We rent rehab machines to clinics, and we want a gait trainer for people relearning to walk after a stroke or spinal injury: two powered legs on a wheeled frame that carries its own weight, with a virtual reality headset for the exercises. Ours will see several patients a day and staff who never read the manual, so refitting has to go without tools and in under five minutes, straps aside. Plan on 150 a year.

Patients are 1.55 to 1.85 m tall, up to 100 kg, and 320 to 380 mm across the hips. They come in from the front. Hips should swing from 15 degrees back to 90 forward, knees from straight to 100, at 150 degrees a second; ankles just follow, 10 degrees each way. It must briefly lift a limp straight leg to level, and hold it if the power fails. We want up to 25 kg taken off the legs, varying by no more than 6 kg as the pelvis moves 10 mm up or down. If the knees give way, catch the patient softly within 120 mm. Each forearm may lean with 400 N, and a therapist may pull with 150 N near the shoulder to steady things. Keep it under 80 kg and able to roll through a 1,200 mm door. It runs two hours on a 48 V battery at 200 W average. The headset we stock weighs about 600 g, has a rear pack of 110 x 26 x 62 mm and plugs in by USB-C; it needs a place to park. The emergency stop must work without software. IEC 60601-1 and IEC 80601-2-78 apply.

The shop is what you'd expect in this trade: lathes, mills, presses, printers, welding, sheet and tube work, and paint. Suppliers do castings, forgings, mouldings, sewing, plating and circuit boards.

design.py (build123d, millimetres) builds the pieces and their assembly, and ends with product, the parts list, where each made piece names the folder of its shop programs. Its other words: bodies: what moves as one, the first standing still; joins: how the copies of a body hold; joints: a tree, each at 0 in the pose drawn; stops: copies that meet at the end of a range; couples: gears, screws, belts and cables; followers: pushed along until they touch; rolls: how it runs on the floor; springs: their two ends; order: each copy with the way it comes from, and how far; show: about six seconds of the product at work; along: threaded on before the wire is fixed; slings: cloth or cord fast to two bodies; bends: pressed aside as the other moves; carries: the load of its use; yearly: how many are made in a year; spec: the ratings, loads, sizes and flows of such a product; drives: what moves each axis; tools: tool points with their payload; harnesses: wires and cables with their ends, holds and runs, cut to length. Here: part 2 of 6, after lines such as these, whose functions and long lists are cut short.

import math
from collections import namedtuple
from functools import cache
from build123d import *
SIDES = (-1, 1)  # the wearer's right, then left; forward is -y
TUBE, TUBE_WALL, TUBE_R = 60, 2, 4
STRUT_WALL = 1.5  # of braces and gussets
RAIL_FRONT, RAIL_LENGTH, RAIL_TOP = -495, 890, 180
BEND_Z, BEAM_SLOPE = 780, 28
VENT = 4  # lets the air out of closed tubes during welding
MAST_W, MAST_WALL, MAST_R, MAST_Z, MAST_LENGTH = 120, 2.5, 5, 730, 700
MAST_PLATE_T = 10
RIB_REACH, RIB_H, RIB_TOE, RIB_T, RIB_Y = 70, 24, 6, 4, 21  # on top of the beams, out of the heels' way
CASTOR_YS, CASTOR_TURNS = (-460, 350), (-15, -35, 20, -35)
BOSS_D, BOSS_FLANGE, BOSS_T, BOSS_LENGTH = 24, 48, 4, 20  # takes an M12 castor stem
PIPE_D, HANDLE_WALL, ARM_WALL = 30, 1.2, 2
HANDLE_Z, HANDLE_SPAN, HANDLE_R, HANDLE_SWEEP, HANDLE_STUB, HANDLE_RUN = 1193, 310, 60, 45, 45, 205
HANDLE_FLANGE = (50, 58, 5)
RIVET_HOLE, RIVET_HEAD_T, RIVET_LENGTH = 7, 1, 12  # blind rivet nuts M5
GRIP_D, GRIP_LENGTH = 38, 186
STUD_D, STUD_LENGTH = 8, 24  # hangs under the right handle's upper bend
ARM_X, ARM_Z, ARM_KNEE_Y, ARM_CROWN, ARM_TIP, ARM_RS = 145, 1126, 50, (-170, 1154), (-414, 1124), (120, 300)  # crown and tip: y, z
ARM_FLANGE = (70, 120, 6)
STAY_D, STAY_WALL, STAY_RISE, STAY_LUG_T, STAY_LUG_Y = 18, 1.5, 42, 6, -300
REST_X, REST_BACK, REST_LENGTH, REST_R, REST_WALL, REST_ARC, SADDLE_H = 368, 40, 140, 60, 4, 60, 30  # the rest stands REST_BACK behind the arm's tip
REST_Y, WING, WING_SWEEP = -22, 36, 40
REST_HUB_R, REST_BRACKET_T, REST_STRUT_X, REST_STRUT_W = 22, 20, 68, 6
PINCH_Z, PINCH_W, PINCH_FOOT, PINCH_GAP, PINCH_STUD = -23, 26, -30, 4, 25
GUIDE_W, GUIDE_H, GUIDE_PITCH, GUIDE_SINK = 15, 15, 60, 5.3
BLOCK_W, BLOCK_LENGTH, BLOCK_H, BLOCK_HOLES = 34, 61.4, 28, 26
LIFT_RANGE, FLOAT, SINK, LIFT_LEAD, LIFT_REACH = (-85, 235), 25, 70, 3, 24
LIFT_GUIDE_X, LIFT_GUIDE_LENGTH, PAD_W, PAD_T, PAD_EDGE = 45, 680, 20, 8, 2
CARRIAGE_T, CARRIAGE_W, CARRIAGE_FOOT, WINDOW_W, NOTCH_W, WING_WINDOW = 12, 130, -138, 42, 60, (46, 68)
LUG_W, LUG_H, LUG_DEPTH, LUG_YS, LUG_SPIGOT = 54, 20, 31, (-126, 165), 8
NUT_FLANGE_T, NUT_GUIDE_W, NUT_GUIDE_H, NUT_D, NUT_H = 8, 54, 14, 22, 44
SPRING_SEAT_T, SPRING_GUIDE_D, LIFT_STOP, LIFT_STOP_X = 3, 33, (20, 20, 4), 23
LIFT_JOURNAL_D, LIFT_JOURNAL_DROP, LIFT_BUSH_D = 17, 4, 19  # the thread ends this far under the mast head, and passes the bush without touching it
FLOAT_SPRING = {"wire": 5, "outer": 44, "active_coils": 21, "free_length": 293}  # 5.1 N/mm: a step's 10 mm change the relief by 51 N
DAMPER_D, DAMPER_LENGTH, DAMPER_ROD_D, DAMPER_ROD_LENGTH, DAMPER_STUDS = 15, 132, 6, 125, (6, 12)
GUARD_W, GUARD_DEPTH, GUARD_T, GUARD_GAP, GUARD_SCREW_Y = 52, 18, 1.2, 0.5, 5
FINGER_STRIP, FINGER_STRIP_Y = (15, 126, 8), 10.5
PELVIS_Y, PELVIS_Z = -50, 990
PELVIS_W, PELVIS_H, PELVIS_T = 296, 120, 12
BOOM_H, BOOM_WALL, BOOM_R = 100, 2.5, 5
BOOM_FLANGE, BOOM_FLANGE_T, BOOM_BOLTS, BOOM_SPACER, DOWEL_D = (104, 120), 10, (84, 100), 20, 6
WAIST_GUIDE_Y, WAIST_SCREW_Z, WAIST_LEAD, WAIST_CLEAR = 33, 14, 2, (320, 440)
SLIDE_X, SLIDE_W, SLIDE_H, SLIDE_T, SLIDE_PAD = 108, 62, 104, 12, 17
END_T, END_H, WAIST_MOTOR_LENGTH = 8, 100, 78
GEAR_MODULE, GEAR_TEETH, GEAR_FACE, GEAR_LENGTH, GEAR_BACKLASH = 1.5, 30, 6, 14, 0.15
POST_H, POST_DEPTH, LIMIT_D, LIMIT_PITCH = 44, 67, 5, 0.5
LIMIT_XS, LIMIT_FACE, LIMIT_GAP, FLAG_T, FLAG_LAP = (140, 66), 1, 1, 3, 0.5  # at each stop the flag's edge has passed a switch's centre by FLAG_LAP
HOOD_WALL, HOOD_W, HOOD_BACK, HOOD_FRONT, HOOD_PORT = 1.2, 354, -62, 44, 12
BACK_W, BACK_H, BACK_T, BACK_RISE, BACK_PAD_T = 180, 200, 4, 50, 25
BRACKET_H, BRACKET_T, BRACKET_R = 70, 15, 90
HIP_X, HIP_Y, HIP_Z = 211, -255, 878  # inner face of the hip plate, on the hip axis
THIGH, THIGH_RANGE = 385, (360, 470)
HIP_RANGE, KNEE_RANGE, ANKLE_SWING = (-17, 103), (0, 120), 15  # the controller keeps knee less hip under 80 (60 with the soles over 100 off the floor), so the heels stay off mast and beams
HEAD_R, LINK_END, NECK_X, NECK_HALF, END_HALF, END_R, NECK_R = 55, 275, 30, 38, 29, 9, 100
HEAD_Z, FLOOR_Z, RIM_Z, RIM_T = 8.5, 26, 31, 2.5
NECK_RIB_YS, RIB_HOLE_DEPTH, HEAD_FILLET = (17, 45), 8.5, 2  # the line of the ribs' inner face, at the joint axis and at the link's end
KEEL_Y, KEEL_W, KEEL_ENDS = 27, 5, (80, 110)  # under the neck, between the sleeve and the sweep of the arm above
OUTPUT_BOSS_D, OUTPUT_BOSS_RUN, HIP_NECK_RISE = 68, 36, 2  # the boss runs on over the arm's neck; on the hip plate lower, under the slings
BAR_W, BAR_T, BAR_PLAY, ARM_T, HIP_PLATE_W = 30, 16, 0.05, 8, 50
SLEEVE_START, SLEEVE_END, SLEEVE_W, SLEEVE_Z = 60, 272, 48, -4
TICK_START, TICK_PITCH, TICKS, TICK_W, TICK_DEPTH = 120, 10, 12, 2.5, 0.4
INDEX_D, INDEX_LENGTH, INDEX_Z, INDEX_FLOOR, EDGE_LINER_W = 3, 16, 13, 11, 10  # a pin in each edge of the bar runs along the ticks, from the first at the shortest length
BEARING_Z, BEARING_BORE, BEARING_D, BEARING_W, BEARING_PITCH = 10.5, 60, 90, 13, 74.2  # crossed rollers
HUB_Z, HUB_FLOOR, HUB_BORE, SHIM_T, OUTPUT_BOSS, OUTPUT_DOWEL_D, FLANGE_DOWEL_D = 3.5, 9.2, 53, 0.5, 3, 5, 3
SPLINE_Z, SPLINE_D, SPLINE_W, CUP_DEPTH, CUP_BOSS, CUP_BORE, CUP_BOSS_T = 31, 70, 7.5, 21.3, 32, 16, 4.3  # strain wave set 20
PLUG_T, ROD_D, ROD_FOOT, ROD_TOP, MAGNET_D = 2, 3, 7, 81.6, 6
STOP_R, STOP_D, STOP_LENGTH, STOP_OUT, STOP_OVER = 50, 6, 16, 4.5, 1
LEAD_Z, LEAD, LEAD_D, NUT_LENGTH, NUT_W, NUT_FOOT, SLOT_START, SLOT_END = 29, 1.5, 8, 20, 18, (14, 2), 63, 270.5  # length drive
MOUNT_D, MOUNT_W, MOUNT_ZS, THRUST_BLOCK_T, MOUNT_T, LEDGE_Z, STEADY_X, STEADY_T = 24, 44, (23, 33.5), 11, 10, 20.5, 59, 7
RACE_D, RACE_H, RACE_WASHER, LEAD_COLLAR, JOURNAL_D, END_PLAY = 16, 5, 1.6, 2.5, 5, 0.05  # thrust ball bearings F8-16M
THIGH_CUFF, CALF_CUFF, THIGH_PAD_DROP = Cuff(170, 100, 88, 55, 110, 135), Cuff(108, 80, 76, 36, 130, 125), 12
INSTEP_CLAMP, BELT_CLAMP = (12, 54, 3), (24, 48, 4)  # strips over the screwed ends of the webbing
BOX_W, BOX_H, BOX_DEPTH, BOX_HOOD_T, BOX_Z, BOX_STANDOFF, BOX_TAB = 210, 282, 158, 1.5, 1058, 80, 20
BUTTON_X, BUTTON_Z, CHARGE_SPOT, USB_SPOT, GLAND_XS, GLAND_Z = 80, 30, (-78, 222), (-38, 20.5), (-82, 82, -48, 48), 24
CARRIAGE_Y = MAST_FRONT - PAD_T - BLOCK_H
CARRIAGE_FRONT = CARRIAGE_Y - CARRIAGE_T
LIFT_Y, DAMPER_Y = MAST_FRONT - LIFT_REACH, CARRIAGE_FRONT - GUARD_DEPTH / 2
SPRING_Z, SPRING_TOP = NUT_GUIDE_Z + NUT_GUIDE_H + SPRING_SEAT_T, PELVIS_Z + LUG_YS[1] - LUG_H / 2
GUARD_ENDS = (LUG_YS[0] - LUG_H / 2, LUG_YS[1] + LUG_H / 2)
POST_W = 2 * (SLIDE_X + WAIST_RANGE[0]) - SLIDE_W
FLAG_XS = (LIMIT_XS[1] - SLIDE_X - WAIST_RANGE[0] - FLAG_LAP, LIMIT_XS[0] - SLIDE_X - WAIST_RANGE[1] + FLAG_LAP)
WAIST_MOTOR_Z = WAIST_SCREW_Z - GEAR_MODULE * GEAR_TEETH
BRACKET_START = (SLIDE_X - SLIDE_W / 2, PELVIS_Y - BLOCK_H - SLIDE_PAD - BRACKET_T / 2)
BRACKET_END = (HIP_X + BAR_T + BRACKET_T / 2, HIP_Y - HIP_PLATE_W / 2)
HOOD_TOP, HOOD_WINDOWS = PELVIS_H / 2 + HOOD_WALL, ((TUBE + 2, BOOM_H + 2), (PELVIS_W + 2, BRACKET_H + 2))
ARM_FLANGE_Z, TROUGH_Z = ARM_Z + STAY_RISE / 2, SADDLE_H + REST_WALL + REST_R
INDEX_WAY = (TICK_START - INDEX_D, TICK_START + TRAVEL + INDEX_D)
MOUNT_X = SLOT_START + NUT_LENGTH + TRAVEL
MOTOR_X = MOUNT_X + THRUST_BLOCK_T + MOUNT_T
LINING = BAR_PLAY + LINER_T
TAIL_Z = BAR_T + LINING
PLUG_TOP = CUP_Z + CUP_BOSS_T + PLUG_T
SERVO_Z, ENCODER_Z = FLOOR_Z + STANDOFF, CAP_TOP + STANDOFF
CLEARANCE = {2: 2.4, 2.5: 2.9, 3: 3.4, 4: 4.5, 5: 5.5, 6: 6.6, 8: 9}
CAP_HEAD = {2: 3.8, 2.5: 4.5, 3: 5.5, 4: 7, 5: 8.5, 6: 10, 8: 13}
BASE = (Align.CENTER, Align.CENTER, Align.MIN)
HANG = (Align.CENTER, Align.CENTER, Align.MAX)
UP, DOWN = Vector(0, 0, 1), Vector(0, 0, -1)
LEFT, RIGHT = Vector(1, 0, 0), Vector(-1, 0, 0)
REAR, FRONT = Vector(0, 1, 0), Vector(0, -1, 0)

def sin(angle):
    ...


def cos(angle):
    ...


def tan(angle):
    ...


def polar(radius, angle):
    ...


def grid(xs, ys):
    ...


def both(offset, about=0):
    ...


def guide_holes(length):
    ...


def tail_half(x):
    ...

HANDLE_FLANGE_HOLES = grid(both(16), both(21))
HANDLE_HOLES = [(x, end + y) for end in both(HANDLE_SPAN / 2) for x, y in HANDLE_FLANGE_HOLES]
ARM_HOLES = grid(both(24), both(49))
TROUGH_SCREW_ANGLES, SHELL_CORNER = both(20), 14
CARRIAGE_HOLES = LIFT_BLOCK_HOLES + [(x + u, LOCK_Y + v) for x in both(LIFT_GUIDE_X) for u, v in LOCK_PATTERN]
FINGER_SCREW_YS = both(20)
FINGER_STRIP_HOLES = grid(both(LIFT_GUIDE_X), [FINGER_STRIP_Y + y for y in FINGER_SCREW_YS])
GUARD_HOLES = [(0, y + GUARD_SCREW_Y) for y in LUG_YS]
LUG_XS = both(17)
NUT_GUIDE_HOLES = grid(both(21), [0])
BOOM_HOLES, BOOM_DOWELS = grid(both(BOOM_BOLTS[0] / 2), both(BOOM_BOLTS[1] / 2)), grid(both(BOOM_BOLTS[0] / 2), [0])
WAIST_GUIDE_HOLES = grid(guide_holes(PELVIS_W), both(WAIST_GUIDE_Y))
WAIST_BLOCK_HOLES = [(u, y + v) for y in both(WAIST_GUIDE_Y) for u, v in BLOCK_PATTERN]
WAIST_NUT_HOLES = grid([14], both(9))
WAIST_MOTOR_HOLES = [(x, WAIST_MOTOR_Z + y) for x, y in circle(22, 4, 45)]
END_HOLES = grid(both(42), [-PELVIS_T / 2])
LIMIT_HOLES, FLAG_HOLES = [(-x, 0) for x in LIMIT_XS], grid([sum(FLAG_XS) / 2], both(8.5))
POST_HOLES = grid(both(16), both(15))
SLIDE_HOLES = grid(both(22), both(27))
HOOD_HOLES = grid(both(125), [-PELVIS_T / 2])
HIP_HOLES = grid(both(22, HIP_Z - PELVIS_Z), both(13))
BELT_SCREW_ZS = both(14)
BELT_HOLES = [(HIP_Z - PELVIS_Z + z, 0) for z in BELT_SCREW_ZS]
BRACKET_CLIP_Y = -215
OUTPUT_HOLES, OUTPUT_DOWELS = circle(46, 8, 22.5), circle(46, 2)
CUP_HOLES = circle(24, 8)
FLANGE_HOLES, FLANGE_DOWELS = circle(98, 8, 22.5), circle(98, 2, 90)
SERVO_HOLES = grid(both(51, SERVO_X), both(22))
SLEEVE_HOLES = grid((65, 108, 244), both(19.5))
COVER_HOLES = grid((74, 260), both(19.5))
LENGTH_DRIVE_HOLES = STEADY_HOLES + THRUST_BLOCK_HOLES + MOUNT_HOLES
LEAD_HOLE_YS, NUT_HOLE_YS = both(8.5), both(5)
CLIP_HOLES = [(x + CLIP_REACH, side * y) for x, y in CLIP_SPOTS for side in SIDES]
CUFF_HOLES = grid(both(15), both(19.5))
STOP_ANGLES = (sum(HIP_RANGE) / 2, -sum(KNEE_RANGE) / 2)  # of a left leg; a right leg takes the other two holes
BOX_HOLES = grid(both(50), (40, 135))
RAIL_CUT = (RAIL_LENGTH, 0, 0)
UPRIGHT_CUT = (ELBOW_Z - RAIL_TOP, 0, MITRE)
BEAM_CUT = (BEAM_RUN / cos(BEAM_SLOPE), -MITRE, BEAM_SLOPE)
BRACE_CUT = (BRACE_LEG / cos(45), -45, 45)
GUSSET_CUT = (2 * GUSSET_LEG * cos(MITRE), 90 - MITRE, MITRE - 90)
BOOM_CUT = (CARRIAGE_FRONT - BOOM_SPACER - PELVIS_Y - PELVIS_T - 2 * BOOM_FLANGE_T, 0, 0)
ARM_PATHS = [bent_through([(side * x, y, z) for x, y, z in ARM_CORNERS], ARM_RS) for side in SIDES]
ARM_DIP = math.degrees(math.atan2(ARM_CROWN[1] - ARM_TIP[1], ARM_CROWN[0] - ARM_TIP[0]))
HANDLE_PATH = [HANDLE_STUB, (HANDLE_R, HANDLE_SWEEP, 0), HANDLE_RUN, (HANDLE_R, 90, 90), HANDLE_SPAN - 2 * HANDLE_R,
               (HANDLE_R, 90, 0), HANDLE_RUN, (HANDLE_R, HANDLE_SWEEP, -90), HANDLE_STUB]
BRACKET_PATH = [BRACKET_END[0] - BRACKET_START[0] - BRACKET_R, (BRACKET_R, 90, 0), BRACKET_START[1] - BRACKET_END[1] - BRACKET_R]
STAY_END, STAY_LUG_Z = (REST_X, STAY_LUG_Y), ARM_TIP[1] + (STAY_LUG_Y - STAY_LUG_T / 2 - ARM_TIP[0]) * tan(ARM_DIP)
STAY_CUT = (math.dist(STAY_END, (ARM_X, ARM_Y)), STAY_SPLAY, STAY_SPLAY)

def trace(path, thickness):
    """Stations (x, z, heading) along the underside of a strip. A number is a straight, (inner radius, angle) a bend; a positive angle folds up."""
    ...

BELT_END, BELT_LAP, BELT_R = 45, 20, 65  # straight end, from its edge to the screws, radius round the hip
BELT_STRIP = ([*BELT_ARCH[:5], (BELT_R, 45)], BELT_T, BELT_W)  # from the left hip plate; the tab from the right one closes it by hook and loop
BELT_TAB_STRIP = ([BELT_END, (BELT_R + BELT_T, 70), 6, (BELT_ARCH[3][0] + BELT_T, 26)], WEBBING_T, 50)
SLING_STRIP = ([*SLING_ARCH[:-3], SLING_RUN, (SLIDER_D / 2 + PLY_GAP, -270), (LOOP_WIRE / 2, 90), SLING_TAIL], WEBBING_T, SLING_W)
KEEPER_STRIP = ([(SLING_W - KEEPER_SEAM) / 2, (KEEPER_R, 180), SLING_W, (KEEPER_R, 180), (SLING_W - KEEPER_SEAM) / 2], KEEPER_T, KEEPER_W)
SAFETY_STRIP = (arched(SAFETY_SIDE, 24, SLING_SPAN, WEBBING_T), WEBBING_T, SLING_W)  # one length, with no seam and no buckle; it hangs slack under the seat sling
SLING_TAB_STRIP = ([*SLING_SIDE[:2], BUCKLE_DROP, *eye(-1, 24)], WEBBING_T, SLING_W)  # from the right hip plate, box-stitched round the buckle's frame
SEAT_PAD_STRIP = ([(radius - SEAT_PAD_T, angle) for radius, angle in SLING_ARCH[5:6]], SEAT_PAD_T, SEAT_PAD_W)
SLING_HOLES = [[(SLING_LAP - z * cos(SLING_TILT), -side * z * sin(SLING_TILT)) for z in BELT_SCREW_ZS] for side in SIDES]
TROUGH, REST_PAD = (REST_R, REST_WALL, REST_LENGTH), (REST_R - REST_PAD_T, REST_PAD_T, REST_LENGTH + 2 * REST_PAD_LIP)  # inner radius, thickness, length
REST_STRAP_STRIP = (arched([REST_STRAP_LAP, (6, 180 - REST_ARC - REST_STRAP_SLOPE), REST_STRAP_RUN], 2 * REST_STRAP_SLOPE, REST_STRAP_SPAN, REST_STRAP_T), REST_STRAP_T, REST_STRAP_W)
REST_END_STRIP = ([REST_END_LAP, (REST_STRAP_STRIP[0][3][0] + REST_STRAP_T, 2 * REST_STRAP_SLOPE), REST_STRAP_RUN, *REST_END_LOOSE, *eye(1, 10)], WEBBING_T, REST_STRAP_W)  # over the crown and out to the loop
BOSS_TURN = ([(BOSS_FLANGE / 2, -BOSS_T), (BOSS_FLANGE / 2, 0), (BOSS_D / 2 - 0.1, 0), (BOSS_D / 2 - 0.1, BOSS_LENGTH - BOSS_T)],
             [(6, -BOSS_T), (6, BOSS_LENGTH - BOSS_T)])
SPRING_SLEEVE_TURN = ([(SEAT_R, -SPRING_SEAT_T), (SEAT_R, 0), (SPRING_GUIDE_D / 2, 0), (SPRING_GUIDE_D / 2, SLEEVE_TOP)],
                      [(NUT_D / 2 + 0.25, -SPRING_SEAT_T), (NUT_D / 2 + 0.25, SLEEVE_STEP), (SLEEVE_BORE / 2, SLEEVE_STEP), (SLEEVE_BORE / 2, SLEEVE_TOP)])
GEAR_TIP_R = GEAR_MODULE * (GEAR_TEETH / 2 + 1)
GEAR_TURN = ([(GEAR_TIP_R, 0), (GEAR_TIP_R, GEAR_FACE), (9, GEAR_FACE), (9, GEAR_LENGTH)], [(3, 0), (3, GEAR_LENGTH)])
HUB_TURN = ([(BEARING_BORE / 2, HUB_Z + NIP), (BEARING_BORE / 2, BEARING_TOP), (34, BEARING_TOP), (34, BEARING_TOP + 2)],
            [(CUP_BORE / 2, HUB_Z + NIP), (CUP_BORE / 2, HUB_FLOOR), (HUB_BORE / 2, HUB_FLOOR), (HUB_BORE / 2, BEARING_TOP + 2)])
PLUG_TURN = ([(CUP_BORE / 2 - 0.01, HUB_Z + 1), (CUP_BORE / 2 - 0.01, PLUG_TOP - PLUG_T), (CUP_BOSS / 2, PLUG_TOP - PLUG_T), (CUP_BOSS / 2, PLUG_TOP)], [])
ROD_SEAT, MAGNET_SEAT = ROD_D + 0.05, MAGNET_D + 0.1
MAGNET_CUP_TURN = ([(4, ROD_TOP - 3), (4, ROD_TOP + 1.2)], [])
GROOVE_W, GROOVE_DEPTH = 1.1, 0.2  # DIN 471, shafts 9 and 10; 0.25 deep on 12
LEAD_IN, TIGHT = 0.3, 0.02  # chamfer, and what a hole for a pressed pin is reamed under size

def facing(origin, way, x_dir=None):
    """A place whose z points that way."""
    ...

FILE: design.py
def spots(points, level, way=UP):
    """Places on a face that looks along an axis, at that level; the points give the two other coordinates in order."""
    axis = [abs(v) for v in way].index(1)
    return [facing((*p[:axis], level, *p[axis:]), way) for p in points]


def holes(places, diameter, depth):
    with Locations(*places):
        Cylinder(diameter / 2, depth, align=HANG, mode=Mode.SUBTRACT)


def clear(places, size, depth):
    holes(places, CLEARANCE[size], depth)


def counterbored(places, size, depth, sink):
    clear(places, size, depth)
    holes(places, CAP_HEAD[size] + (1 if size > 3 else 0.5), sink)


def countersunk(places, size, depth):
    """For ISO 10642 heads."""
    clear(places, size, depth)
    with Locations(*places):
        Cone(size / 2, 1.12 * size, 0.62 * size, align=HANG, mode=Mode.SUBTRACT)


def outline(points, radius=0, plane=Plane.XY):
    """A polygon with rounded corners; a third number gives a corner its own radius."""
    with BuildSketch(plane) as sketch:
        turn = sum(a[0] * b[1] - a[1] * b[0] for a, b in zip(points, [*points[1:], points[0]]))
        Polygon(*[p[:2] for p in (points if turn > 0 else points[::-1])], align=None)
        for p in points:
            if r := (p[2] if len(p) > 2 else radius):
                fillet(sketch.vertices().sort_by_distance((*p[:2], 0))[0], r)
    return sketch.sketch


def symmetric(half, axis):
    """The points of a half outline, then their mirror images about the x axis (0) or the y axis (1)."""
    return [*half, *[(-p[0] if axis else p[0], p[1] if axis else -p[1], *p[2:]) for p in half[::-1]]]


def rectangle(x, y, radius=0, plane=Plane.XY):
    return outline([(x[0], y[0]), (x[1], y[0]), (x[1], y[1]), (x[0], y[1])], radius, plane)


def turned_outline(outside, bore):
    """The half section of a turned piece, with a lead-in chamfer on every outside corner."""
    loop = [*outside, *(bore[::-1] or [(0, outside[-1][1]), (0, outside[0][1])])]
    points = []
    for before, corner, after in zip([loop[-1], *loop], loop, [*loop[1:], loop[0]]):
        a, b = Vector(corner) - Vector(before), Vector(after) - Vector(corner)
        if corner[0] and a.cross(b).Z > 0:
            points += [tuple(Vector(corner) + way.normalized() * LEAD_IN)[:2] for way in (-a, b)]
        else:
            points.append(corner)
    return points


def spun(points, radius=0, mode=Mode.ADD):
    revolve(outline(points, radius, Plane.XZ), Axis.Z, mode=mode)


def ring(outer, bore, z0, z1, mode=Mode.ADD):
    spun([(bore / 2, z0), (outer / 2, z0), (outer / 2, z1), (bore / 2, z1)], mode=mode)


def turned(outside, bore, grooves=()):
    spun(turned_outline(outside, bore))
    for diameter, z in grooves:
        ring(diameter + 1.4, diameter, z, z + GROOVE_W, Mode.SUBTRACT)


def block(x, y, z, mode=Mode.ADD):
    with Locations((sum(x) / 2, sum(y) / 2, sum(z) / 2)):
        Box(x[1] - x[0], y[1] - y[0], z[1] - z[0], mode=mode)


def box_section(width, height, wall, radius, plane):
    with BuildSketch(plane) as section:
        RectangleRounded(width, height, radius)
        RectangleRounded(width - 2 * wall, height - 2 * wall, radius - wall, mode=Mode.SUBTRACT)
    return section.sketch


def pipe_section(diameter, wall):
    with BuildSketch(Plane.YZ) as section:
        Circle(diameter / 2)
        Circle(diameter / 2 - wall, mode=Mode.SUBTRACT)
    return section.sketch


def mitred(length, start, end, section=None):
    """A length of frame tube, or of another section, along x, with both ends sawn at an angle."""
    extrude(section or box_section(TUBE, TUBE, TUBE_WALL, TUBE_R, Plane.YZ), length + TUBE, both=True)
    w = TUBE / 2 + 1
    extrude(outline([(-w * tan(start), -w), (length - w * tan(end), -w), (length + w * tan(end), w), (w * tan(start), w)]), TUBE, both=True, mode=Mode.INTERSECT)


def channel(low, high, back, tips, plane, wall, radius=None):
    """The section of a sheet bent to a U: its legs lie at low and high, and run from the back to the tips. The inner radius is the wall, unless it is given."""
    inner, radius = back + math.copysign(wall, tips - back), radius or wall
    return outline([(low, tips), (low, back, radius + wall), (high, back, radius + wall), (high, tips), (high - wall, tips),
                    (high - wall, inner, radius), (low + wall, inner, radius), (low + wall, tips)], 0, plane)


def centre_line(path):
    """The axis of bent stock that starts along x and first bends toward y."""
    point, heading, toward, edges = Vector(), LEFT, REAR, []
    for step in path:
        if isinstance(step, tuple):
            radius, angle, twist = step
            toward = toward * cos(twist) + heading.cross(toward) * sin(twist)
            arc = [point + (heading * sin(a) + toward * (1 - cos(a))) * radius for a in (0, angle / 2, angle)]
            edges.append(Edge.make_three_point_arc(*arc))
            point, heading, toward = arc[-1], heading * cos(angle) + toward * sin(angle), toward * cos(angle) - heading * sin(angle)
        else:
            edges.append(Edge.make_line(point, point + heading * step))
            point += heading * step
    return Wire(edges)


def strip(path, thickness, width):
    """A bent strip that starts along x with its underside on z = 0."""
    def beside(station, lift):
        return station[0] - lift * sin(station[2]), station[1] + lift * cos(station[2])

    stations = trace(path, thickness)
    with BuildSketch(Plane.XZ) as side:
        with BuildLine():
            for k, step in enumerate(path):
                for lift in (0, thickness):
                    if isinstance(step, tuple):
                        middle = trace([*path[:k], (step[0], step[1] / 2)], thickness)[-1]
                        ThreePointArc(*[beside(s, lift) for s in (stations[k], middle, stations[k + 1])])
                    else:
                        Line(beside(stations[k], lift), beside(stations[k + 1], lift))
            for end in (stations[0], stations[-1]):
                Line(beside(end, 0), beside(end, thickness))
        make_face()
    extrude(side.sketch, width / 2, both=True)


# Frame


def make_rail():
    with BuildPart() as rail:
        mitred(*RAIL_CUT)
        holes(spots([(y - RAIL_FRONT, 0) for y in CASTOR_YS], -TUBE / 2, DOWN), BOSS_D, TUBE_WALL)
    return rail.part


def frame_tube(cut, wall=TUBE_WALL):
    with BuildPart() as tube:
        mitred(*cut, box_section(TUBE, TUBE, wall, TUBE_R, Plane.YZ))
        holes(spots([(cut[0] / 2, 0)], -TUBE / 2, FRONT), VENT, wall)
    return tube.part


def make_upright():
    return frame_tube(UPRIGHT_CUT)


def make_beam():
    return frame_tube(BEAM_CUT)


def make_brace():
    return frame_tube(BRACE_CUT, STRUT_WALL)


def make_gusset():
    return frame_tube(GUSSET_CUT, STRUT_WALL)


def make_boom():
    """Stands on edge, with its corners beside the flanges' screws."""
    with BuildPart() as boom:
        extrude(box_section(BOOM_H, TUBE, BOOM_WALL, BOOM_R, Plane.YZ), BOOM_CUT[0])
    return boom.part


def make_castor_boss():
    with BuildPart() as boss:
        turned(*BOSS_TURN)
    return boss.part


def make_mast():
    with BuildPart() as mast:
        extrude(box_section(MAST_W, TUBE, MAST_WALL, MAST_R, Plane.XY), MAST_LENGTH)
        for side in SIDES:
            holes(spots([(y, HANDLE_Z - MAST_Z + z) for y, z in HANDLE_HOLES], side * MAST_W / 2, LEFT * side), RIVET_HOLE, MAST_WALL)
    return mast.part


def mast_plate_blank():
    """Closes an end of the mast and reaches forward round the lift screw, which stands on its origin."""
    half = MAST_W / 2 + 5
    with BuildPart() as plate:
        extrude(outline(symmetric([(19, -18), (half, LIFT_REACH - 5), (half, LIFT_REACH + TUBE + 5)], 1), 5), MAST_PLATE_T)
    return plate.part


def make_mast_head():
    with BuildPart() as plate:
        add(mast_plate_blank())
        holes([Pos(Z=MAST_PLATE_T)], LIFT_BUSH_D, MAST_PLATE_T)
        holes([Pos(Z=MAST_PLATE_T)], 30.2, 2)  # seat of thrust bearing 51103
    return plate.part


def mast_foot_blank():
    """Open under the tube, which drains through it before coating."""
    with BuildPart() as plate:
        add(mast_plate_blank())
        extrude(rectangle(both(MAST_W / 2 - 8), (LIFT_REACH + 8, LIFT_REACH + TUBE - 8), 6), MAST_PLATE_T, mode=Mode.SUBTRACT)
    return plate.part


def make_mast_foot():
    with BuildPart() as plate:
        add(mast_foot_blank())
        holes([Pos(Z=MAST_PLATE_T)], 14, MAST_PLATE_T)
    return plate.part


def make_mast_rib():
    fall = RIB_REACH * tan(BEAM_SLOPE)
    with BuildPart() as rib:
        extrude(outline([(0, 0), (RIB_REACH, -fall), (RIB_REACH, RIB_TOE - fall, 4), (RIB_TOE, RIB_H, 4), (0, RIB_H)]), RIB_T)
    return rib.part


def make_lift_stop():
    with BuildPart() as stop:
        extrude(rectangle(both(LIFT_STOP[0] / 2), both(LIFT_STOP[1] / 2), 1), LIFT_STOP[2])
    return stop.part


def make_rail_pad():
    """Its seat and the edge that lines the rail up are milled after welding, and stay bare."""
    with BuildPart() as pad:
        Box(LIFT_GUIDE_LENGTH, PAD_W, PAD_T, align=HANG)
        block(both(LIFT_GUIDE_LENGTH / 2), (GUIDE_W / 2, PAD_W / 2), (0, PAD_EDGE))
        holes(spots(grid(guide_holes(LIFT_GUIDE_LENGTH), [0]), 0), 4, PAD_T)
    return pad.part


def make_handle():
    with BuildPart() as handle:
        sweep(pipe_section(PIPE_D, HANDLE_WALL), centre_line(HANDLE_PATH))
    return handle.part


def make_handle_flange():
    width, height, thickness = HANDLE_FLANGE
    with BuildPart() as flange:
        extrude(rectangle(both(width / 2), both(height / 2), 8), thickness)
        clear(spots(HANDLE_FLANGE_HOLES, thickness), 5, thickness)
        holes([Pos(Z=thickness)], 8, thickness)  # vent
    return flange.part


def make_handle_stud():
    with BuildPart() as stud:
        Cylinder(STUD_D / 2, STUD_LENGTH, align=BASE)
    return stud.part


def make_grip():
    with BuildPart() as grip:
        ring(GRIP_D, PIPE_D, *both(GRIP_LENGTH / 2))
    return grip.part


# Lift


def carriage_blank():
    low, high = both(ARM_FLANGE[1] / 2, ARM_FLANGE_Z - PELVIS_Z)
    half, wing = CARRIAGE_W / 2, ARM_X + ARM_FLANGE[0] / 2
    with BuildPart() as plate:
        extrude(outline(symmetric([(half, CARRIAGE_FOOT), (half, low, 25), (wing, low), (wing, high), (NOTCH_W / 2, high), (NOTCH_W / 2, LUG_YS[1] + LUG_H / 2 + 3, 3)], 1), 8), CARRIAGE_T)
        extrude(rectangle(both(WINDOW_W / 2), (LUG_YS[0] + LUG_H / 2, SPRING_TOP - PELVIS_Z), 2), CARRIAGE_T, mode=Mode.SUBTRACT)  # the float spring stands in it
        for x in both(ARM_X):
            extrude(rectangle(both(WING_WINDOW[0] / 2, x), both(WING_WINDOW[1] / 2, ARM_FLANGE_Z - PELVIS_Z), 10), CARRIAGE_T, mode=Mode.SUBTRACT)
    return plate.part


def make_carriage_plate():
    with BuildPart() as plate:
        add(carriage_blank())
        countersunk(spots(CARRIAGE_HOLES, CARRIAGE_T), 4, CARRIAGE_T)
        clear(spots(grid(LUG_XS, LUG_YS), CARRIAGE_T), 6, CARRIAGE_T)
        holes(spots(FINGER_STRIP_HOLES, CARRIAGE_T), 4, CARRIAGE_T)
        countersunk(spots(BOOM_HOLES, 0, DOWN), 8, CARRIAGE_T)
        holes(spots(BOOM_DOWELS, CARRIAGE_T), DOWEL_D - TIGHT, CARRIAGE_T)
        holes(spots([(side * ARM_X + x, ARM_FLANGE_Z - PELVIS_Z + y) for side in SIDES for x, y in ARM_HOLES], CARRIAGE_T), 8, CARRIAGE_T)
        holes(spots([(x, BOX_Z - PELVIS_Z + y) for x, y in BOX_HOLES], CARRIAGE_T), 6, CARRIAGE_T)
    return plate.part


def make_float_lug():
    """The upper one centres the spring by its spigot; the lower one carries the rebound buffer, and ends the carriage's way on the mast foot."""
    axis = LIFT_Y - CARRIAGE_Y
    with BuildPart() as lug:
        extrude(outline(symmetric([(LUG_W / 2, 0), (LUG_W / 2, LUG_DEPTH, 4)], 1)), LUG_H / 2, both=True)
        with Locations((0, axis, -LUG_H / 2)):
            Cylinder(SPRING_GUIDE_D / 2, LUG_SPIGOT, align=HANG)
        split(bisect_by=Plane.ZX)
        holes([Pos(0, axis, LUG_H / 2)], 18, LUG_H + LUG_SPIGOT)
        holes(spots(grid(LUG_XS, [0]), 0, FRONT), 6, 19)
    return lug.part


def make_nut_guide():
    """Slides on the mast and in the carriage's window, and so keeps the lift nut from turning; the damper stands on its nose."""
    front, tongue = CARRIAGE_Y - LIFT_Y + 2, WINDOW_W / 2 - 0.5
    with BuildPart() as guide:
        extrude(outline(symmetric([(10, DAMPER_Y - LIFT_Y - DAMPER_D / 2), (tongue, CARRIAGE_FRONT - LIFT_Y), (tongue, front, 3),
                                   (NUT_GUIDE_W / 2, front), (NUT_GUIDE_W / 2, LIFT_REACH - 0.5)], 1), 2), NUT_GUIDE_H)
        holes([Pos(Z=NUT_GUIDE_H)], NUT_D + 0.2, NUT_GUIDE_H)
        holes([Pos(0, DAMPER_Y - LIFT_Y, NUT_GUIDE_H)], 5, NUT_GUIDE_H)
        countersunk(spots(NUT_GUIDE_HOLES, NUT_GUIDE_H), 4, NUT_GUIDE_H)
    return guide.part


def make_spring_sleeve():
    """Seats and guides the float spring; the buffer lands on its top at the end of the float."""
    with BuildPart() as sleeve:
        turned(*SPRING_SLEEVE_TURN)
    return sleeve.part


def coil(spring, length):
    with BuildPart() as tube:
        ring(spring["outer"], spring["outer"] - 2 * spring["wire"], 0, length)
    return tube.part


def make_float_spring():
    return coil(FLOAT_SPRING, SPRING_TOP - SPRING_Z)


def make_guard_block():
    """Closes an end of the float guard, under the lug's screws; the damper hangs from the upper one."""
    with BuildPart() as end:
        extrude(rectangle(both(GUARD_W / 2 - 0.2), (0, GUARD_DEPTH), 2, Plane.XZ), LUG_H / 2, both=True)
        countersunk(spots(grid(LUG_XS, [0]), GUARD_DEPTH), 6, GUARD_DEPTH)
        holes([Pos(0, GUARD_SCREW_Y, GUARD_DEPTH)], 4, GUARD_DEPTH)
        holes(spots([(0, GUARD_DEPTH / 2)], -LUG_H / 2, FRONT), 5, DAMPER_STUDS[0] + 3)
    return end.part


def make_float_guard():
    """Covers the carriage's window with spring, nut and damper; it slides out from behind the boom."""
    half = GUARD_W / 2 + GUARD_T
    with BuildPart() as guard:
        extrude(channel(-half, half, GUARD_DEPTH + GUARD_T, GUARD_GAP, Plane.XZ.offset(-GUARD_ENDS[1]), GUARD_T), GUARD_ENDS[1] - GUARD_ENDS[0])
        clear(spots(GUARD_HOLES, GUARD_DEPTH + GUARD_T), 4, GUARD_T)
    return guard.part


def make_finger_strip():
    """Closes the way in from the side, between carriage plate and rail."""
    return screwed_strip(FINGER_STRIP, 4, FINGER_SCREW_YS)


# Forearm rests


def arm_tube(path):
    """Swings out round the wearer, and arcs down to the rest."""
    with BuildPart() as arm:
        sweep(pipe_section(PIPE_D, ARM_WALL), centre_line(path))
    return arm.part


def make_right_arm():
    return arm_tube(ARM_PATHS[0])


def make_left_arm():
    return arm_tube(ARM_PATHS[1])


def make_arm_flange():
    width, height, thickness = ARM_FLANGE
    with BuildPart() as flange:
        extrude(rectangle(both(width / 2), both(height / 2), 8), thickness)
        clear(spots(ARM_HOLES, thickness), 8, thickness)
        holes(spots(grid([0], both(STAY_RISE / 2)), thickness), 8, thickness)  # vents
    return flange.part


def make_stay():
    with BuildPart() as stay:
        mitred(*STAY_CUT, pipe_section(STAY_D, STAY_WALL))
    return stay.part


def make_stay_lug():
    """Stands upright on the sloping arm, so its hole is a little long."""
    with BuildPart() as lug:
        with BuildSketch():
            add(outline(symmetric([(19, 0), (12, ARM_Z + STAY_RISE - STAY_LUG_Z + 12, 11)], 1)))
            SlotOverall(PIPE_D / cos(ARM_DIP) + STAY_LUG_T * tan(ARM_DIP), PIPE_D, 90, mode=Mode.SUBTRACT)
        extrude(amount=STAY_LUG_T)
    return lug.part


def trough_screws():
    """Seen from the arm's axis."""
    return [Pos(Z=TROUGH_Z) * Rot(Y=angle) * Pos(Z=-REST_R) for angle in TROUGH_SCREW_ANGLES]


def make_rest_bracket():
    """An open frame: a slit hub on the arm, a cradle under the trough, and a strut up to its outer edge; x points outward."""
    seat, lug, inner = REST_R + REST_WALL, PINCH_W / 2, REST_STRUT_X - REST_STRUT_W
    (x0, z0), (x1, z1), (x2, z2), (x3, z3) = [(r * sin(a), TROUGH_Z - r * cos(a)) for r, a in ((seat + 14, REST_ARC - 2), (seat - 1, REST_ARC - 2), (seat - 1, -30), (seat + 14, -30))]
    with BuildSketch(Plane.XZ) as frame:
        add(outline([(-lug, PINCH_FOOT, 3), (lug + 10, PINCH_FOOT, 30), (REST_STRUT_X, -12, 24), (REST_STRUT_X, 44, 20), (x0, z0, 3), (x1, z1), (x2, z2), (x3, z3, 3),
                     (-REST_HUB_R, 16, 8), (-REST_HUB_R, -7, 12), (-lug, -16, 3.5)]))
        add(outline([(REST_HUB_R, -23), (inner, -7, 17), (inner, 48), (44, 30, 60), (REST_HUB_R, 15)], 6.5), mode=Mode.SUBTRACT)
        Circle(PIPE_D / 2, mode=Mode.SUBTRACT)
        with Locations((0, TROUGH_Z)):
            Circle(seat, mode=Mode.SUBTRACT)
    with BuildPart() as bracket:
        extrude(frame.sketch, REST_BRACKET_T / 2, both=True)
        block(both(PINCH_GAP / 2), both(REST_BRACKET_T), (PINCH_FOOT, 0), Mode.SUBTRACT)
        pinch = spots([(0, PINCH_Z)], -lug, RIGHT)
        clear(pinch, 5, lug)
        holes(pinch, 5, PINCH_W + 3)
        holes(trough_screws(), 5, REST_WALL + 11)
    return bracket.part


def sector(inner, outer, start, end, plane=Plane.XY):
    with BuildSketch(plane) as sketch:
        with BuildLine():
            arc = CenterArc((0, 0), (inner + outer) / 2, start, end - start, mode=Mode.PRIVATE)
        SlotArc(arc, outer - inner)
    return sketch.sketch


def beyond(path, thickness):
    """The place on the outside of a strip at the end of that path; z points inward."""
    x, z, heading = trace(path, thickness)[-1]
    return Pos(x, 0, z) * Rot(Y=-heading)


def on_curve(path, thickness, angle):
    """The place on a curved strip at that angle from its start."""
    return beyond([(path[0][0], angle)], thickness)


def formed_shell(path, wall, width):
    with BuildPart() as shell:
        strip(path, wall, width)
        fillet([e for e in shell.edges() if abs(e.length - wall) < 0.001], SHELL_CORNER)
    return shell.part


def wing_outline(length, way=1):
    """A flat side of the trough, swept back from the elbow."""
    return outline([(0, -length / 2), (way * WING, -length / 2, SHELL_CORNER), (way * WING, length / 2 - WING_SWEEP, 2 * SHELL_CORNER), (way * 10, length / 2, SHELL_CORNER), (0, length / 2)])


def winged(radius, thickness, length):
    """A round bottom on z = 0, between two wings."""
    with BuildPart() as bottom:
        strip([(radius, 2 * REST_ARC)], thickness, length)
    edges = [beyond([(radius, REST_ARC)], thickness).inverse(), beyond([(radius, REST_ARC)], thickness)]
    with BuildPart() as shell:
        add(edges[0] * bottom.part)
        for edge, way in zip(edges, SIDES):
            extrude(edge * wing_outline(length, way), thickness)
    return shell.part


def make_rest_trough():
    with BuildPart() as trough:
        add(winged(*TROUGH))
        with Locations(*[Pos(0, -REST_Y, -SADDLE_H) * place * Pos(Z=0.5) for place in trough_screws()]):
            CounterSinkHole(CLEARANCE[5] / 2, 6.1, 2 * REST_WALL, 90)
    return trough.part


def plain_strip(path, thickness, width):
    with BuildPart() as piece:
        strip(path, thickness, width)
    return piece.part


def make_rest_pad():
    return winged(*REST_PAD)


def make_rest_strap():
    return plain_strip(*REST_STRAP_STRIP)


def make_rest_strap_end():
    return plain_strip(*REST_END_STRIP)


# Pelvis: x to the left, y up, z forward from the pelvis plate's front face


def boom_flange_blank():
    with BuildPart() as flange:
        extrude(rectangle(both(BOOM_FLANGE[0] / 2), both(BOOM_FLANGE[1] / 2), 10), BOOM_FLANGE_T)
        extrude(rectangle(both(TUBE / 2 - 5), both(BOOM_H / 2 - 5), 15), BOOM_FLANGE_T, mode=Mode.SUBTRACT)
    return flange.part


def make_boom_flange():
    with BuildPart() as flange:
        add(boom_flange_blank())
        holes(spots(BOOM_HOLES, BOOM_FLANGE_T), 8, BOOM_FLANGE_T)
        holes(spots(BOOM_DOWELS, BOOM_FLANGE_T), DOWEL_D + TIGHT, BOOM_FLANGE_T)
    return flange.part


def make_boom_spacer():
    """Two of them bridge the float guard."""
    with BuildPart() as spacer:
        Box(BOOM_SPACER, BOOM_FLANGE[1], BOOM_SPACER, align=BASE)
        clear(spots(grid([0], both(BOOM_BOLTS[1] / 2)), BOOM_SPACER), 8, BOOM_SPACER)
        holes([Pos(Z=BOOM_SPACER)], DOWEL_D + TIGHT, BOOM_SPACER)
    return spacer.part

def make_pelvis_plate():
    with BuildPart() as plate:
        Box(PELVIS_W, PELVIS_H, PELVIS_T, align=HANG)
        countersunk(spots(BOOM_HOLES, 0), 8, PELVIS_T)
        holes(spots(BOOM_DOWELS, 0), DOWEL_D - TIGHT, PELVIS_T)
        holes(spots(WAIST_GUIDE_HOLES, 0), 4, PELVIS_T)
        holes(spots(LIMIT_HOLES, 0), LIMIT_D, PELVIS_T)
        countersunk(spots(POST_HOLES, -PELVIS_T, DOWN), 5, PELVIS_T)
        for side in SIDES:
            holes(spots(END_HOLES, side * PELVIS_W / 2, LEFT * side), 5, 12)
            holes(spots(HOOD_HOLES, side * PELVIS_H / 2, REAR * side), 4, 11)
    return plate.part


def make_end_block():
    """Carries a bush of the waist screw and, on the left, the waist motor."""
    with BuildPart() as end:
        extrude(outline(symmetric([(18, WAIST_MOTOR_Z - 18), (END_H / 2, -PELVIS_T - 4), (END_H / 2, BLOCK_H + SLIDE_T - 2)], 1), 5), END_T)
        holes([Pos(0, WAIST_SCREW_Z, END_T)], 10, END_T)
        holes([Pos(0, WAIST_MOTOR_Z, END_T)], 12, END_T)
        countersunk(spots(WAIST_MOTOR_HOLES, END_T), 3, END_T)
        clear(spots(END_HOLES, END_T), 5, END_T)
    return end.part


def make_waist_gear():
    pitch_r = GEAR_MODULE * GEAR_TEETH / 2
    base_r, root_r = pitch_r * cos(20), pitch_r - 1.25 * GEAR_MODULE

    def half_gap(radius):
        pressure = math.acos(min(base_r / radius, 1))
        return 90 / GEAR_TEETH + math.degrees(GEAR_BACKLASH / 2 / pitch_r + math.tan(pressure) - pressure - tan(20)) + 20

    radii = [base_r + (GEAR_TIP_R + 0.2 - base_r) * k / 5 for k in range(6)]
    with BuildSketch() as gap:
        with BuildLine():
            for way in SIDES:
                flank = [polar(r, way * half_gap(r)) for r in radii]
                Spline(*flank)
                Polyline((root_r, 0), polar(root_r, way * half_gap(root_r)), flank[0])
                Line(flank[-1], (GEAR_TIP_R + 1, 0))
        make_face()
    with BuildPart() as gear:
        turned(*GEAR_TURN)
        with BuildSketch():
            with PolarLocations(0, GEAR_TEETH, 180 / GEAR_TEETH):
                add(gap.sketch)
        extrude(amount=GEAR_FACE, mode=Mode.SUBTRACT)
        holes(spots([(0, (GEAR_FACE + GEAR_LENGTH) / 2)], 9, LEFT), 4, 9)
    return gear.part


def limit_flag_blank():
    with BuildPart() as flag:
        extrude(rectangle(FLAG_XS, both(14), 1), FLAG_T)
    return flag.part


def make_limit_flag():
    """The steel target of both limit switches, under the right waist nut."""
    with BuildPart() as flag:
        add(limit_flag_blank())
        countersunk(spots(FLAG_HOLES, FLAG_T), 3, FLAG_T)
    return flag.part


def make_slide_plate():
    with BuildPart() as plate:
        extrude(rectangle(both(SLIDE_W / 2), both(SLIDE_H / 2), 4), SLIDE_T)
        Box(SLIDE_W, BRACKET_H, SLIDE_PAD, align=BASE)
        counterbored(spots(WAIST_BLOCK_HOLES + WAIST_NUT_HOLES, SLIDE_PAD), 4, SLIDE_PAD, SLIDE_PAD - 8)
        holes(spots(SLIDE_HOLES, SLIDE_PAD), 6, SLIDE_PAD)
    return plate.part


def make_back_post():
    """Bridges the waist screw, carries the back pad and stops both slides."""
    with BuildPart() as post:
        Box(POST_W, POST_H, POST_DEPTH, align=BASE)
        block(both(POST_W), both(7), (0, WAIST_SCREW_Z + 7), Mode.SUBTRACT)
        holes([Pos(Z=POST_DEPTH)], 25, POST_DEPTH)
        holes(spots(POST_HOLES, 0, DOWN) + spots(POST_HOLES, POST_DEPTH), 5, 13)
    return post.part


def make_back_plate():
    with BuildPart() as plate:
        extrude(rectangle(both(BACK_W / 2), both(BACK_H / 2, BACK_RISE), 30), BACK_T)
        clear(spots(POST_HOLES, BACK_T), 5, BACK_T)
    return plate.part


def make_back_pad():
    with BuildPart() as pad:
        extrude(rectangle(both(BACK_W / 2), both(BACK_H / 2, BACK_RISE), 30), BACK_PAD_T)
        holes(spots(POST_HOLES, BACK_PAD_T), 18, BACK_PAD_T)  # the screws come out through the pad
    return pad.part


def make_pelvis_hood():
    """The upper half; turned over, it is the lower half."""
    corner = 2 * HOOD_WALL
    with BuildPart() as hood:
        extrude(channel(-HOOD_W / 2, HOOD_W / 2, HOOD_TOP, 0, Plane.XY.offset(HOOD_BACK + corner), HOOD_WALL), HOOD_FRONT - HOOD_BACK - 2 * corner)
        extrude(channel(HOOD_BACK, HOOD_FRONT, HOOD_TOP, 0, Plane.ZY, HOOD_WALL), HOOD_W / 2 - corner, both=True)
        for z, (width, height) in zip((HOOD_BACK, HOOD_FRONT), HOOD_WINDOWS):
            extrude(rectangle(both(width / 2), both(height / 2), 2, Plane.XY.offset(z)), corner, both=True, mode=Mode.SUBTRACT)
        holes(spots(grid(GLAND_XS[2:], [0]), HOOD_BACK, DOWN), HOOD_PORT, corner)
        clear(spots(HOOD_HOLES, HOOD_TOP, REAR), 4, HOOD_WALL)
    return hood.part


def make_hip_bracket():
    """Flat bar, bent from the slide plate round to the hip plate; y runs forward."""
    outside = BRACKET_END[0] - BRACKET_START[0] + BRACKET_T / 2
    with BuildPart() as bracket:
        sweep(rectangle(both(BRACKET_T / 2), both(BRACKET_H / 2), 0, Plane.YZ), centre_line(BRACKET_PATH))
        countersunk(spots([(SLIDE_W / 2 + x, z) for x, z in SLIDE_HOLES], BRACKET_T / 2, REAR), 6, BRACKET_T)
        countersunk(spots([(BRACKET_START[1] - HIP_Y + y, x - HIP_Z + PELVIS_Z) for x, y in HIP_HOLES], outside, LEFT), 6, BRACKET_T)
        holes(spots([(BRACKET_START[1] - BRACKET_CLIP_Y, 0)], outside, LEFT), 4, BRACKET_T)
    return bracket.part


def belt_half(path, thickness, width, screws=grid([BELT_LAP], BELT_SCREW_ZS)):
    with BuildPart() as belt:
        strip(path, thickness, width)
        clear(spots(screws, thickness), 5, thickness)
    return belt.part


def make_waist_belt():
    return belt_half(*BELT_STRIP)


def screwed_strip(size, screw=0, ys=()):
    with BuildPart() as clamp:
        extrude(rectangle(both(size[0] / 2), both(size[1] / 2), 3), size[2])
        if ys:
            countersunk(spots(grid([0], ys), size[2]), screw, size[2])
    return clamp.part


def make_belt_clamp():
    return screwed_strip(BELT_CLAMP, 5, BELT_SCREW_ZS)


def make_belt_tab():
    return belt_half(*BELT_TAB_STRIP)


def make_sling_tab():
    return belt_half(*SLING_TAB_STRIP, SLING_HOLES[0])


def make_seat_sling():
    return belt_half(*SLING_STRIP, SLING_HOLES[1])


def make_sling_keeper():
    """Sewn to the sling's end, it runs on the loaded strand: the length can be set, but the eye round the sliding bar stays closed."""
    return plain_strip(*KEEPER_STRIP)


def make_safety_sling():
    path, thickness, _ = SAFETY_STRIP
    with BuildPart() as sling:
        add(belt_half(*SAFETY_STRIP, SLING_HOLES[1]))
        clear([beyond(path, thickness) * Pos(-x, y, thickness) for x, y in SLING_HOLES[1]], 5, thickness)
    return sling.part


def make_seat_pad():
    return plain_strip(*SEAT_PAD_STRIP)


# Drive module, the same at both hips and both knees


def output_arm(length, width, neck_rise):
    """A bar that ends in the disc on which the next module's output hub is bolted."""
    swing = (KNEE_RANGE[1] - KNEE_RANGE[0]) / 2 + STOP_OVER
    with BuildSketch() as plan:
        Circle(HEAD_R)
        add(rectangle((-length, 0), both(width / 2), 4))
        fillet([v for v in plan.vertices() if abs(abs(v.Y) - width / 2) < 0.01 and v.X > -HEAD_R], 35)
    extrude(plan.sketch, BAR_T)
    ring(2 * HEAD_R + 3, 0, ARM_T, BAR_T, Mode.SUBTRACT)
    ring(OUTPUT_BOSS_D, 0, -OUTPUT_BOSS, BEARING_Z)  # clamps the bearing's inner ring
    with BuildSketch() as neck:
        with Locations((-OUTPUT_BOSS_RUN / 2, 0)):
            SlotCenterToCenter(OUTPUT_BOSS_RUN, OUTPUT_BOSS_D)
        add(plan.sketch, mode=Mode.INTERSECT)
    extrude(neck.sketch, -neck_rise)
    holes([Pos(Z=BEARING_Z)], BEARING_BORE + 0.04, BEARING_Z - HUB_Z)
    extrude(sector(*both(STOP_D / 2 + 0.25, STOP_R), -swing, swing, Plane.XY.offset(ARM_T)), -5, mode=Mode.SUBTRACT)
    countersunk(spots(OUTPUT_HOLES, -OUTPUT_BOSS, DOWN), 5, HUB_Z + OUTPUT_BOSS)
    holes(spots(OUTPUT_DOWELS, HUB_Z), OUTPUT_DOWEL_D + TIGHT, HUB_Z + OUTPUT_BOSS)


def nut_seat(length):
    """A pocket near the upper end of a bar, whose walls take the thrust of the length nut."""
    x = NUT_LENGTH / 2 - length
    extrude(rectangle(both(NUT_FOOT[0] / 2 + TIGHT, x), both(NUT_W / 2 + 0.1), 3.5, Plane.XY.offset(BAR_T)), -NUT_FOOT[1], mode=Mode.SUBTRACT)
    counterbored(spots(grid([x], NUT_HOLE_YS), 0, DOWN), 4, BAR_T, 5)


def index_holes(shortest):
    for side in SIDES:
        holes(spots([(TICK_START - shortest, INDEX_Z)], side * SLEEVE_W / 2, REAR * side), INDEX_D - TIGHT, INDEX_LENGTH + 1.5)


def make_hip_plate():
    with BuildPart() as plate:
        output_arm(PELVIS_Z + BRACKET_H / 2 - HIP_Z, HIP_PLATE_W, HIP_NECK_RISE)
        holes(spots(HIP_HOLES, BAR_T), 6, BAR_T)
        holes(spots(BELT_HOLES, BAR_T), 5, BAR_T)
    return plate.part


def make_thigh_bar():
    length = THIGH_RANGE[0] - SLOT_START
    with BuildPart() as bar:
        output_arm(length, BAR_W, OUTPUT_BOSS)
        nut_seat(length)
        index_holes(THIGH_RANGE[0])
    return bar.part


def link_outline(inset, z, lean=0):
    """Head and tail in one line; an inset follows the corners."""
    edge = inset + lean
    with BuildSketch(Plane.XY.offset(z)) as plan:
        Circle(HEAD_R - edge)
        add(outline(symmetric([(NECK_X, NECK_HALF - edge), (LINK_END - edge, tail_half(LINK_END - edge) - edge, END_R - inset)], 0)))
        fillet([v for v in plan.vertices() if NECK_X < v.X < HEAD_R - 5], NECK_R + edge)
    return plan.sketch


def make_link():
    """A shallow tray: its head holds the output bearing, its tail the length drive and the servo board."""
    deck = FLOOR_Z - TAIL_Z
    with BuildSketch(Plane.XY.offset(FLOOR_Z)) as tray:  # the rim widens into two ribs at the neck, which the weight on the foot plate bends sideways
        add(link_outline(RIM_T, 0))
        add(outline(symmetric(list(zip((0, LINK_END), NECK_RIB_YS)), 0)), mode=Mode.INTERSECT)
        Circle(HEAD_R - RIM_T)
    with BuildPart() as link:
        extrude(link_outline(0, HEAD_Z), RIM_Z - HEAD_Z)
        spun([(HEAD_R, 0), (2 * LINK_END, 0), (2 * LINK_END, TAIL_Z), (HEAD_R, TAIL_Z, HEAD_FILLET)], mode=Mode.SUBTRACT)
        for y in both(KEEL_Y):  # the keels run out of the head, and up into the deck
            extrude(outline([(NECK_X, HEAD_Z), (KEEL_ENDS[0], HEAD_Z), (KEEL_ENDS[1], FLOOR_Z), (NECK_X, FLOOR_Z)], 0, Plane.XZ.offset(-y)), KEEL_W / 2, both=True)
        extrude(tray.sketch, RIM_Z, mode=Mode.SUBTRACT)
        holes([Pos(Z=FLOOR_Z)], BEARING_D, FLOOR_Z - BEARING_Z)
        holes([Pos(Z=FLOOR_Z)], 81, FLOOR_Z)
        for span, half, z in (((SLOT_START, SLOT_END), NUT_W / 2 + 0.5, 0), ((MOUNT_X, SLOT_END), MOUNT_D / 2 + 2, LEDGE_Z),  # ways for nut and motor
                              ((HEAD_R, SLOT_START + 10), MOUNT_D / 2 + 1, MOUNT_ZS[0]),  # seat of the steady
                              ((MOUNT_X, MOTOR_X + END_PLAY), MOUNT_W / 2 + 4, MOUNT_ZS[0])):  # the walls of this seat take the leg's load
            extrude(rectangle(span, both(half), 3.5, Plane.XY.offset(z)), RIM_Z, mode=Mode.SUBTRACT)
        holes(spots(FLANGE_HOLES, FLOOR_Z), 3, 9)
        holes(spots(FLANGE_DOWELS, FLOOR_Z), FLANGE_DOWEL_D - TIGHT, 8)
        holes(spots(SERVO_HOLES + LENGTH_DRIVE_HOLES, FLOOR_Z), 3, deck)
        holes(spots(CLIP_HOLES[:2], RIM_Z), 4, RIB_HOLE_DEPTH)
        holes(spots(CLIP_HOLES[2:], FLOOR_Z), 4, deck)
        counterbored(spots(SLEEVE_HOLES, FLOOR_Z), 4, deck, 4)
        clear(spots(COVER_HOLES, FLOOR_Z), 4, deck)
        holes(spots([polar(STOP_R, side * a) for a in STOP_ANGLES for side in SIDES], HEAD_Z, DOWN), STOP_D - TIGHT, STOP_LENGTH - STOP_OUT + 1.5)
    return link.part


def make_sleeve():
    height = TAIL_Z - SLEEVE_Z
    with BuildPart() as sleeve:
        extrude(rectangle((SLEEVE_START, SLEEVE_END), both(SLEEVE_W / 2), 4, Plane.XY.offset(SLEEVE_Z)), height)
        block((0, LINK_END), both(BAR_W / 2 + LINING), (-LINING, TAIL_Z), Mode.SUBTRACT)
        block(INDEX_WAY, both(SLEEVE_W), (INDEX_FLOOR, TAIL_Z), Mode.SUBTRACT)
        holes(spots(SLEEVE_HOLES, TAIL_Z), 4, 14)
        holes(spots([(cuff.drop + x, y) for cuff in (THIGH_CUFF, CALF_CUFF) for x, y in CUFF_HOLES], SLEEVE_Z, DOWN), 4, 12.5)
        clear(spots(COVER_HOLES, TAIL_Z), 4, height)
        with Locations(*[(TICK_START + k * TICK_PITCH, y, TAIL_Z) for k in range(TICKS) for y in both(SLEEVE_W / 2)]):
            Box(TICK_W, 2 * TICK_DEPTH, height, align=HANG, mode=Mode.SUBTRACT)
    return sleeve.part


def make_output_hub():
    with BuildPart() as hub:
        turned(*HUB_TURN)
        holes(spots(OUTPUT_HOLES + CUP_HOLES, HUB_FLOOR), 5, HUB_FLOOR)
        holes(spots(OUTPUT_DOWELS, HUB_FLOOR), OUTPUT_DOWEL_D - TIGHT, HUB_FLOOR)
    return hub.part


def make_cup_shim():
    """Lifts the flexspline's diaphragm clear of the hub's floor."""
    with BuildPart() as shim:
        ring(CUP_BOSS, CUP_BORE + 0.3, 0, SHIM_T)
        clear(spots(CUP_HOLES, SHIM_T), 5, SHIM_T)
    return shim.part


def make_cup_plug():
    """Centres and clamps the flexspline, and carries the encoder rod; it is no wider than the boss, so that the diaphragm can flex."""
    with BuildPart() as plug:
        turned(*PLUG_TURN)
        holes([Pos(Z=PLUG_TOP)], ROD_SEAT, PLUG_TOP - ROD_FOOT)
        clear(spots(CUP_HOLES, PLUG_TOP), 5, PLUG_T)
    return plug.part


def make_encoder_rod():
    with BuildPart() as rod:
        ring(ROD_D, 0, ROD_FOOT, ROD_TOP)
    return rod.part


def make_magnet_cup():
    """Centres the magnet on the rod; no other magnet is near its sensor."""
    with BuildPart() as cup:
        turned(*MAGNET_CUP_TURN)
        ring(ROD_SEAT, 0, 0, ROD_TOP, Mode.SUBTRACT)
        ring(MAGNET_SEAT, 0, ROD_TOP, ENCODER_Z, Mode.SUBTRACT)
    return cup.part
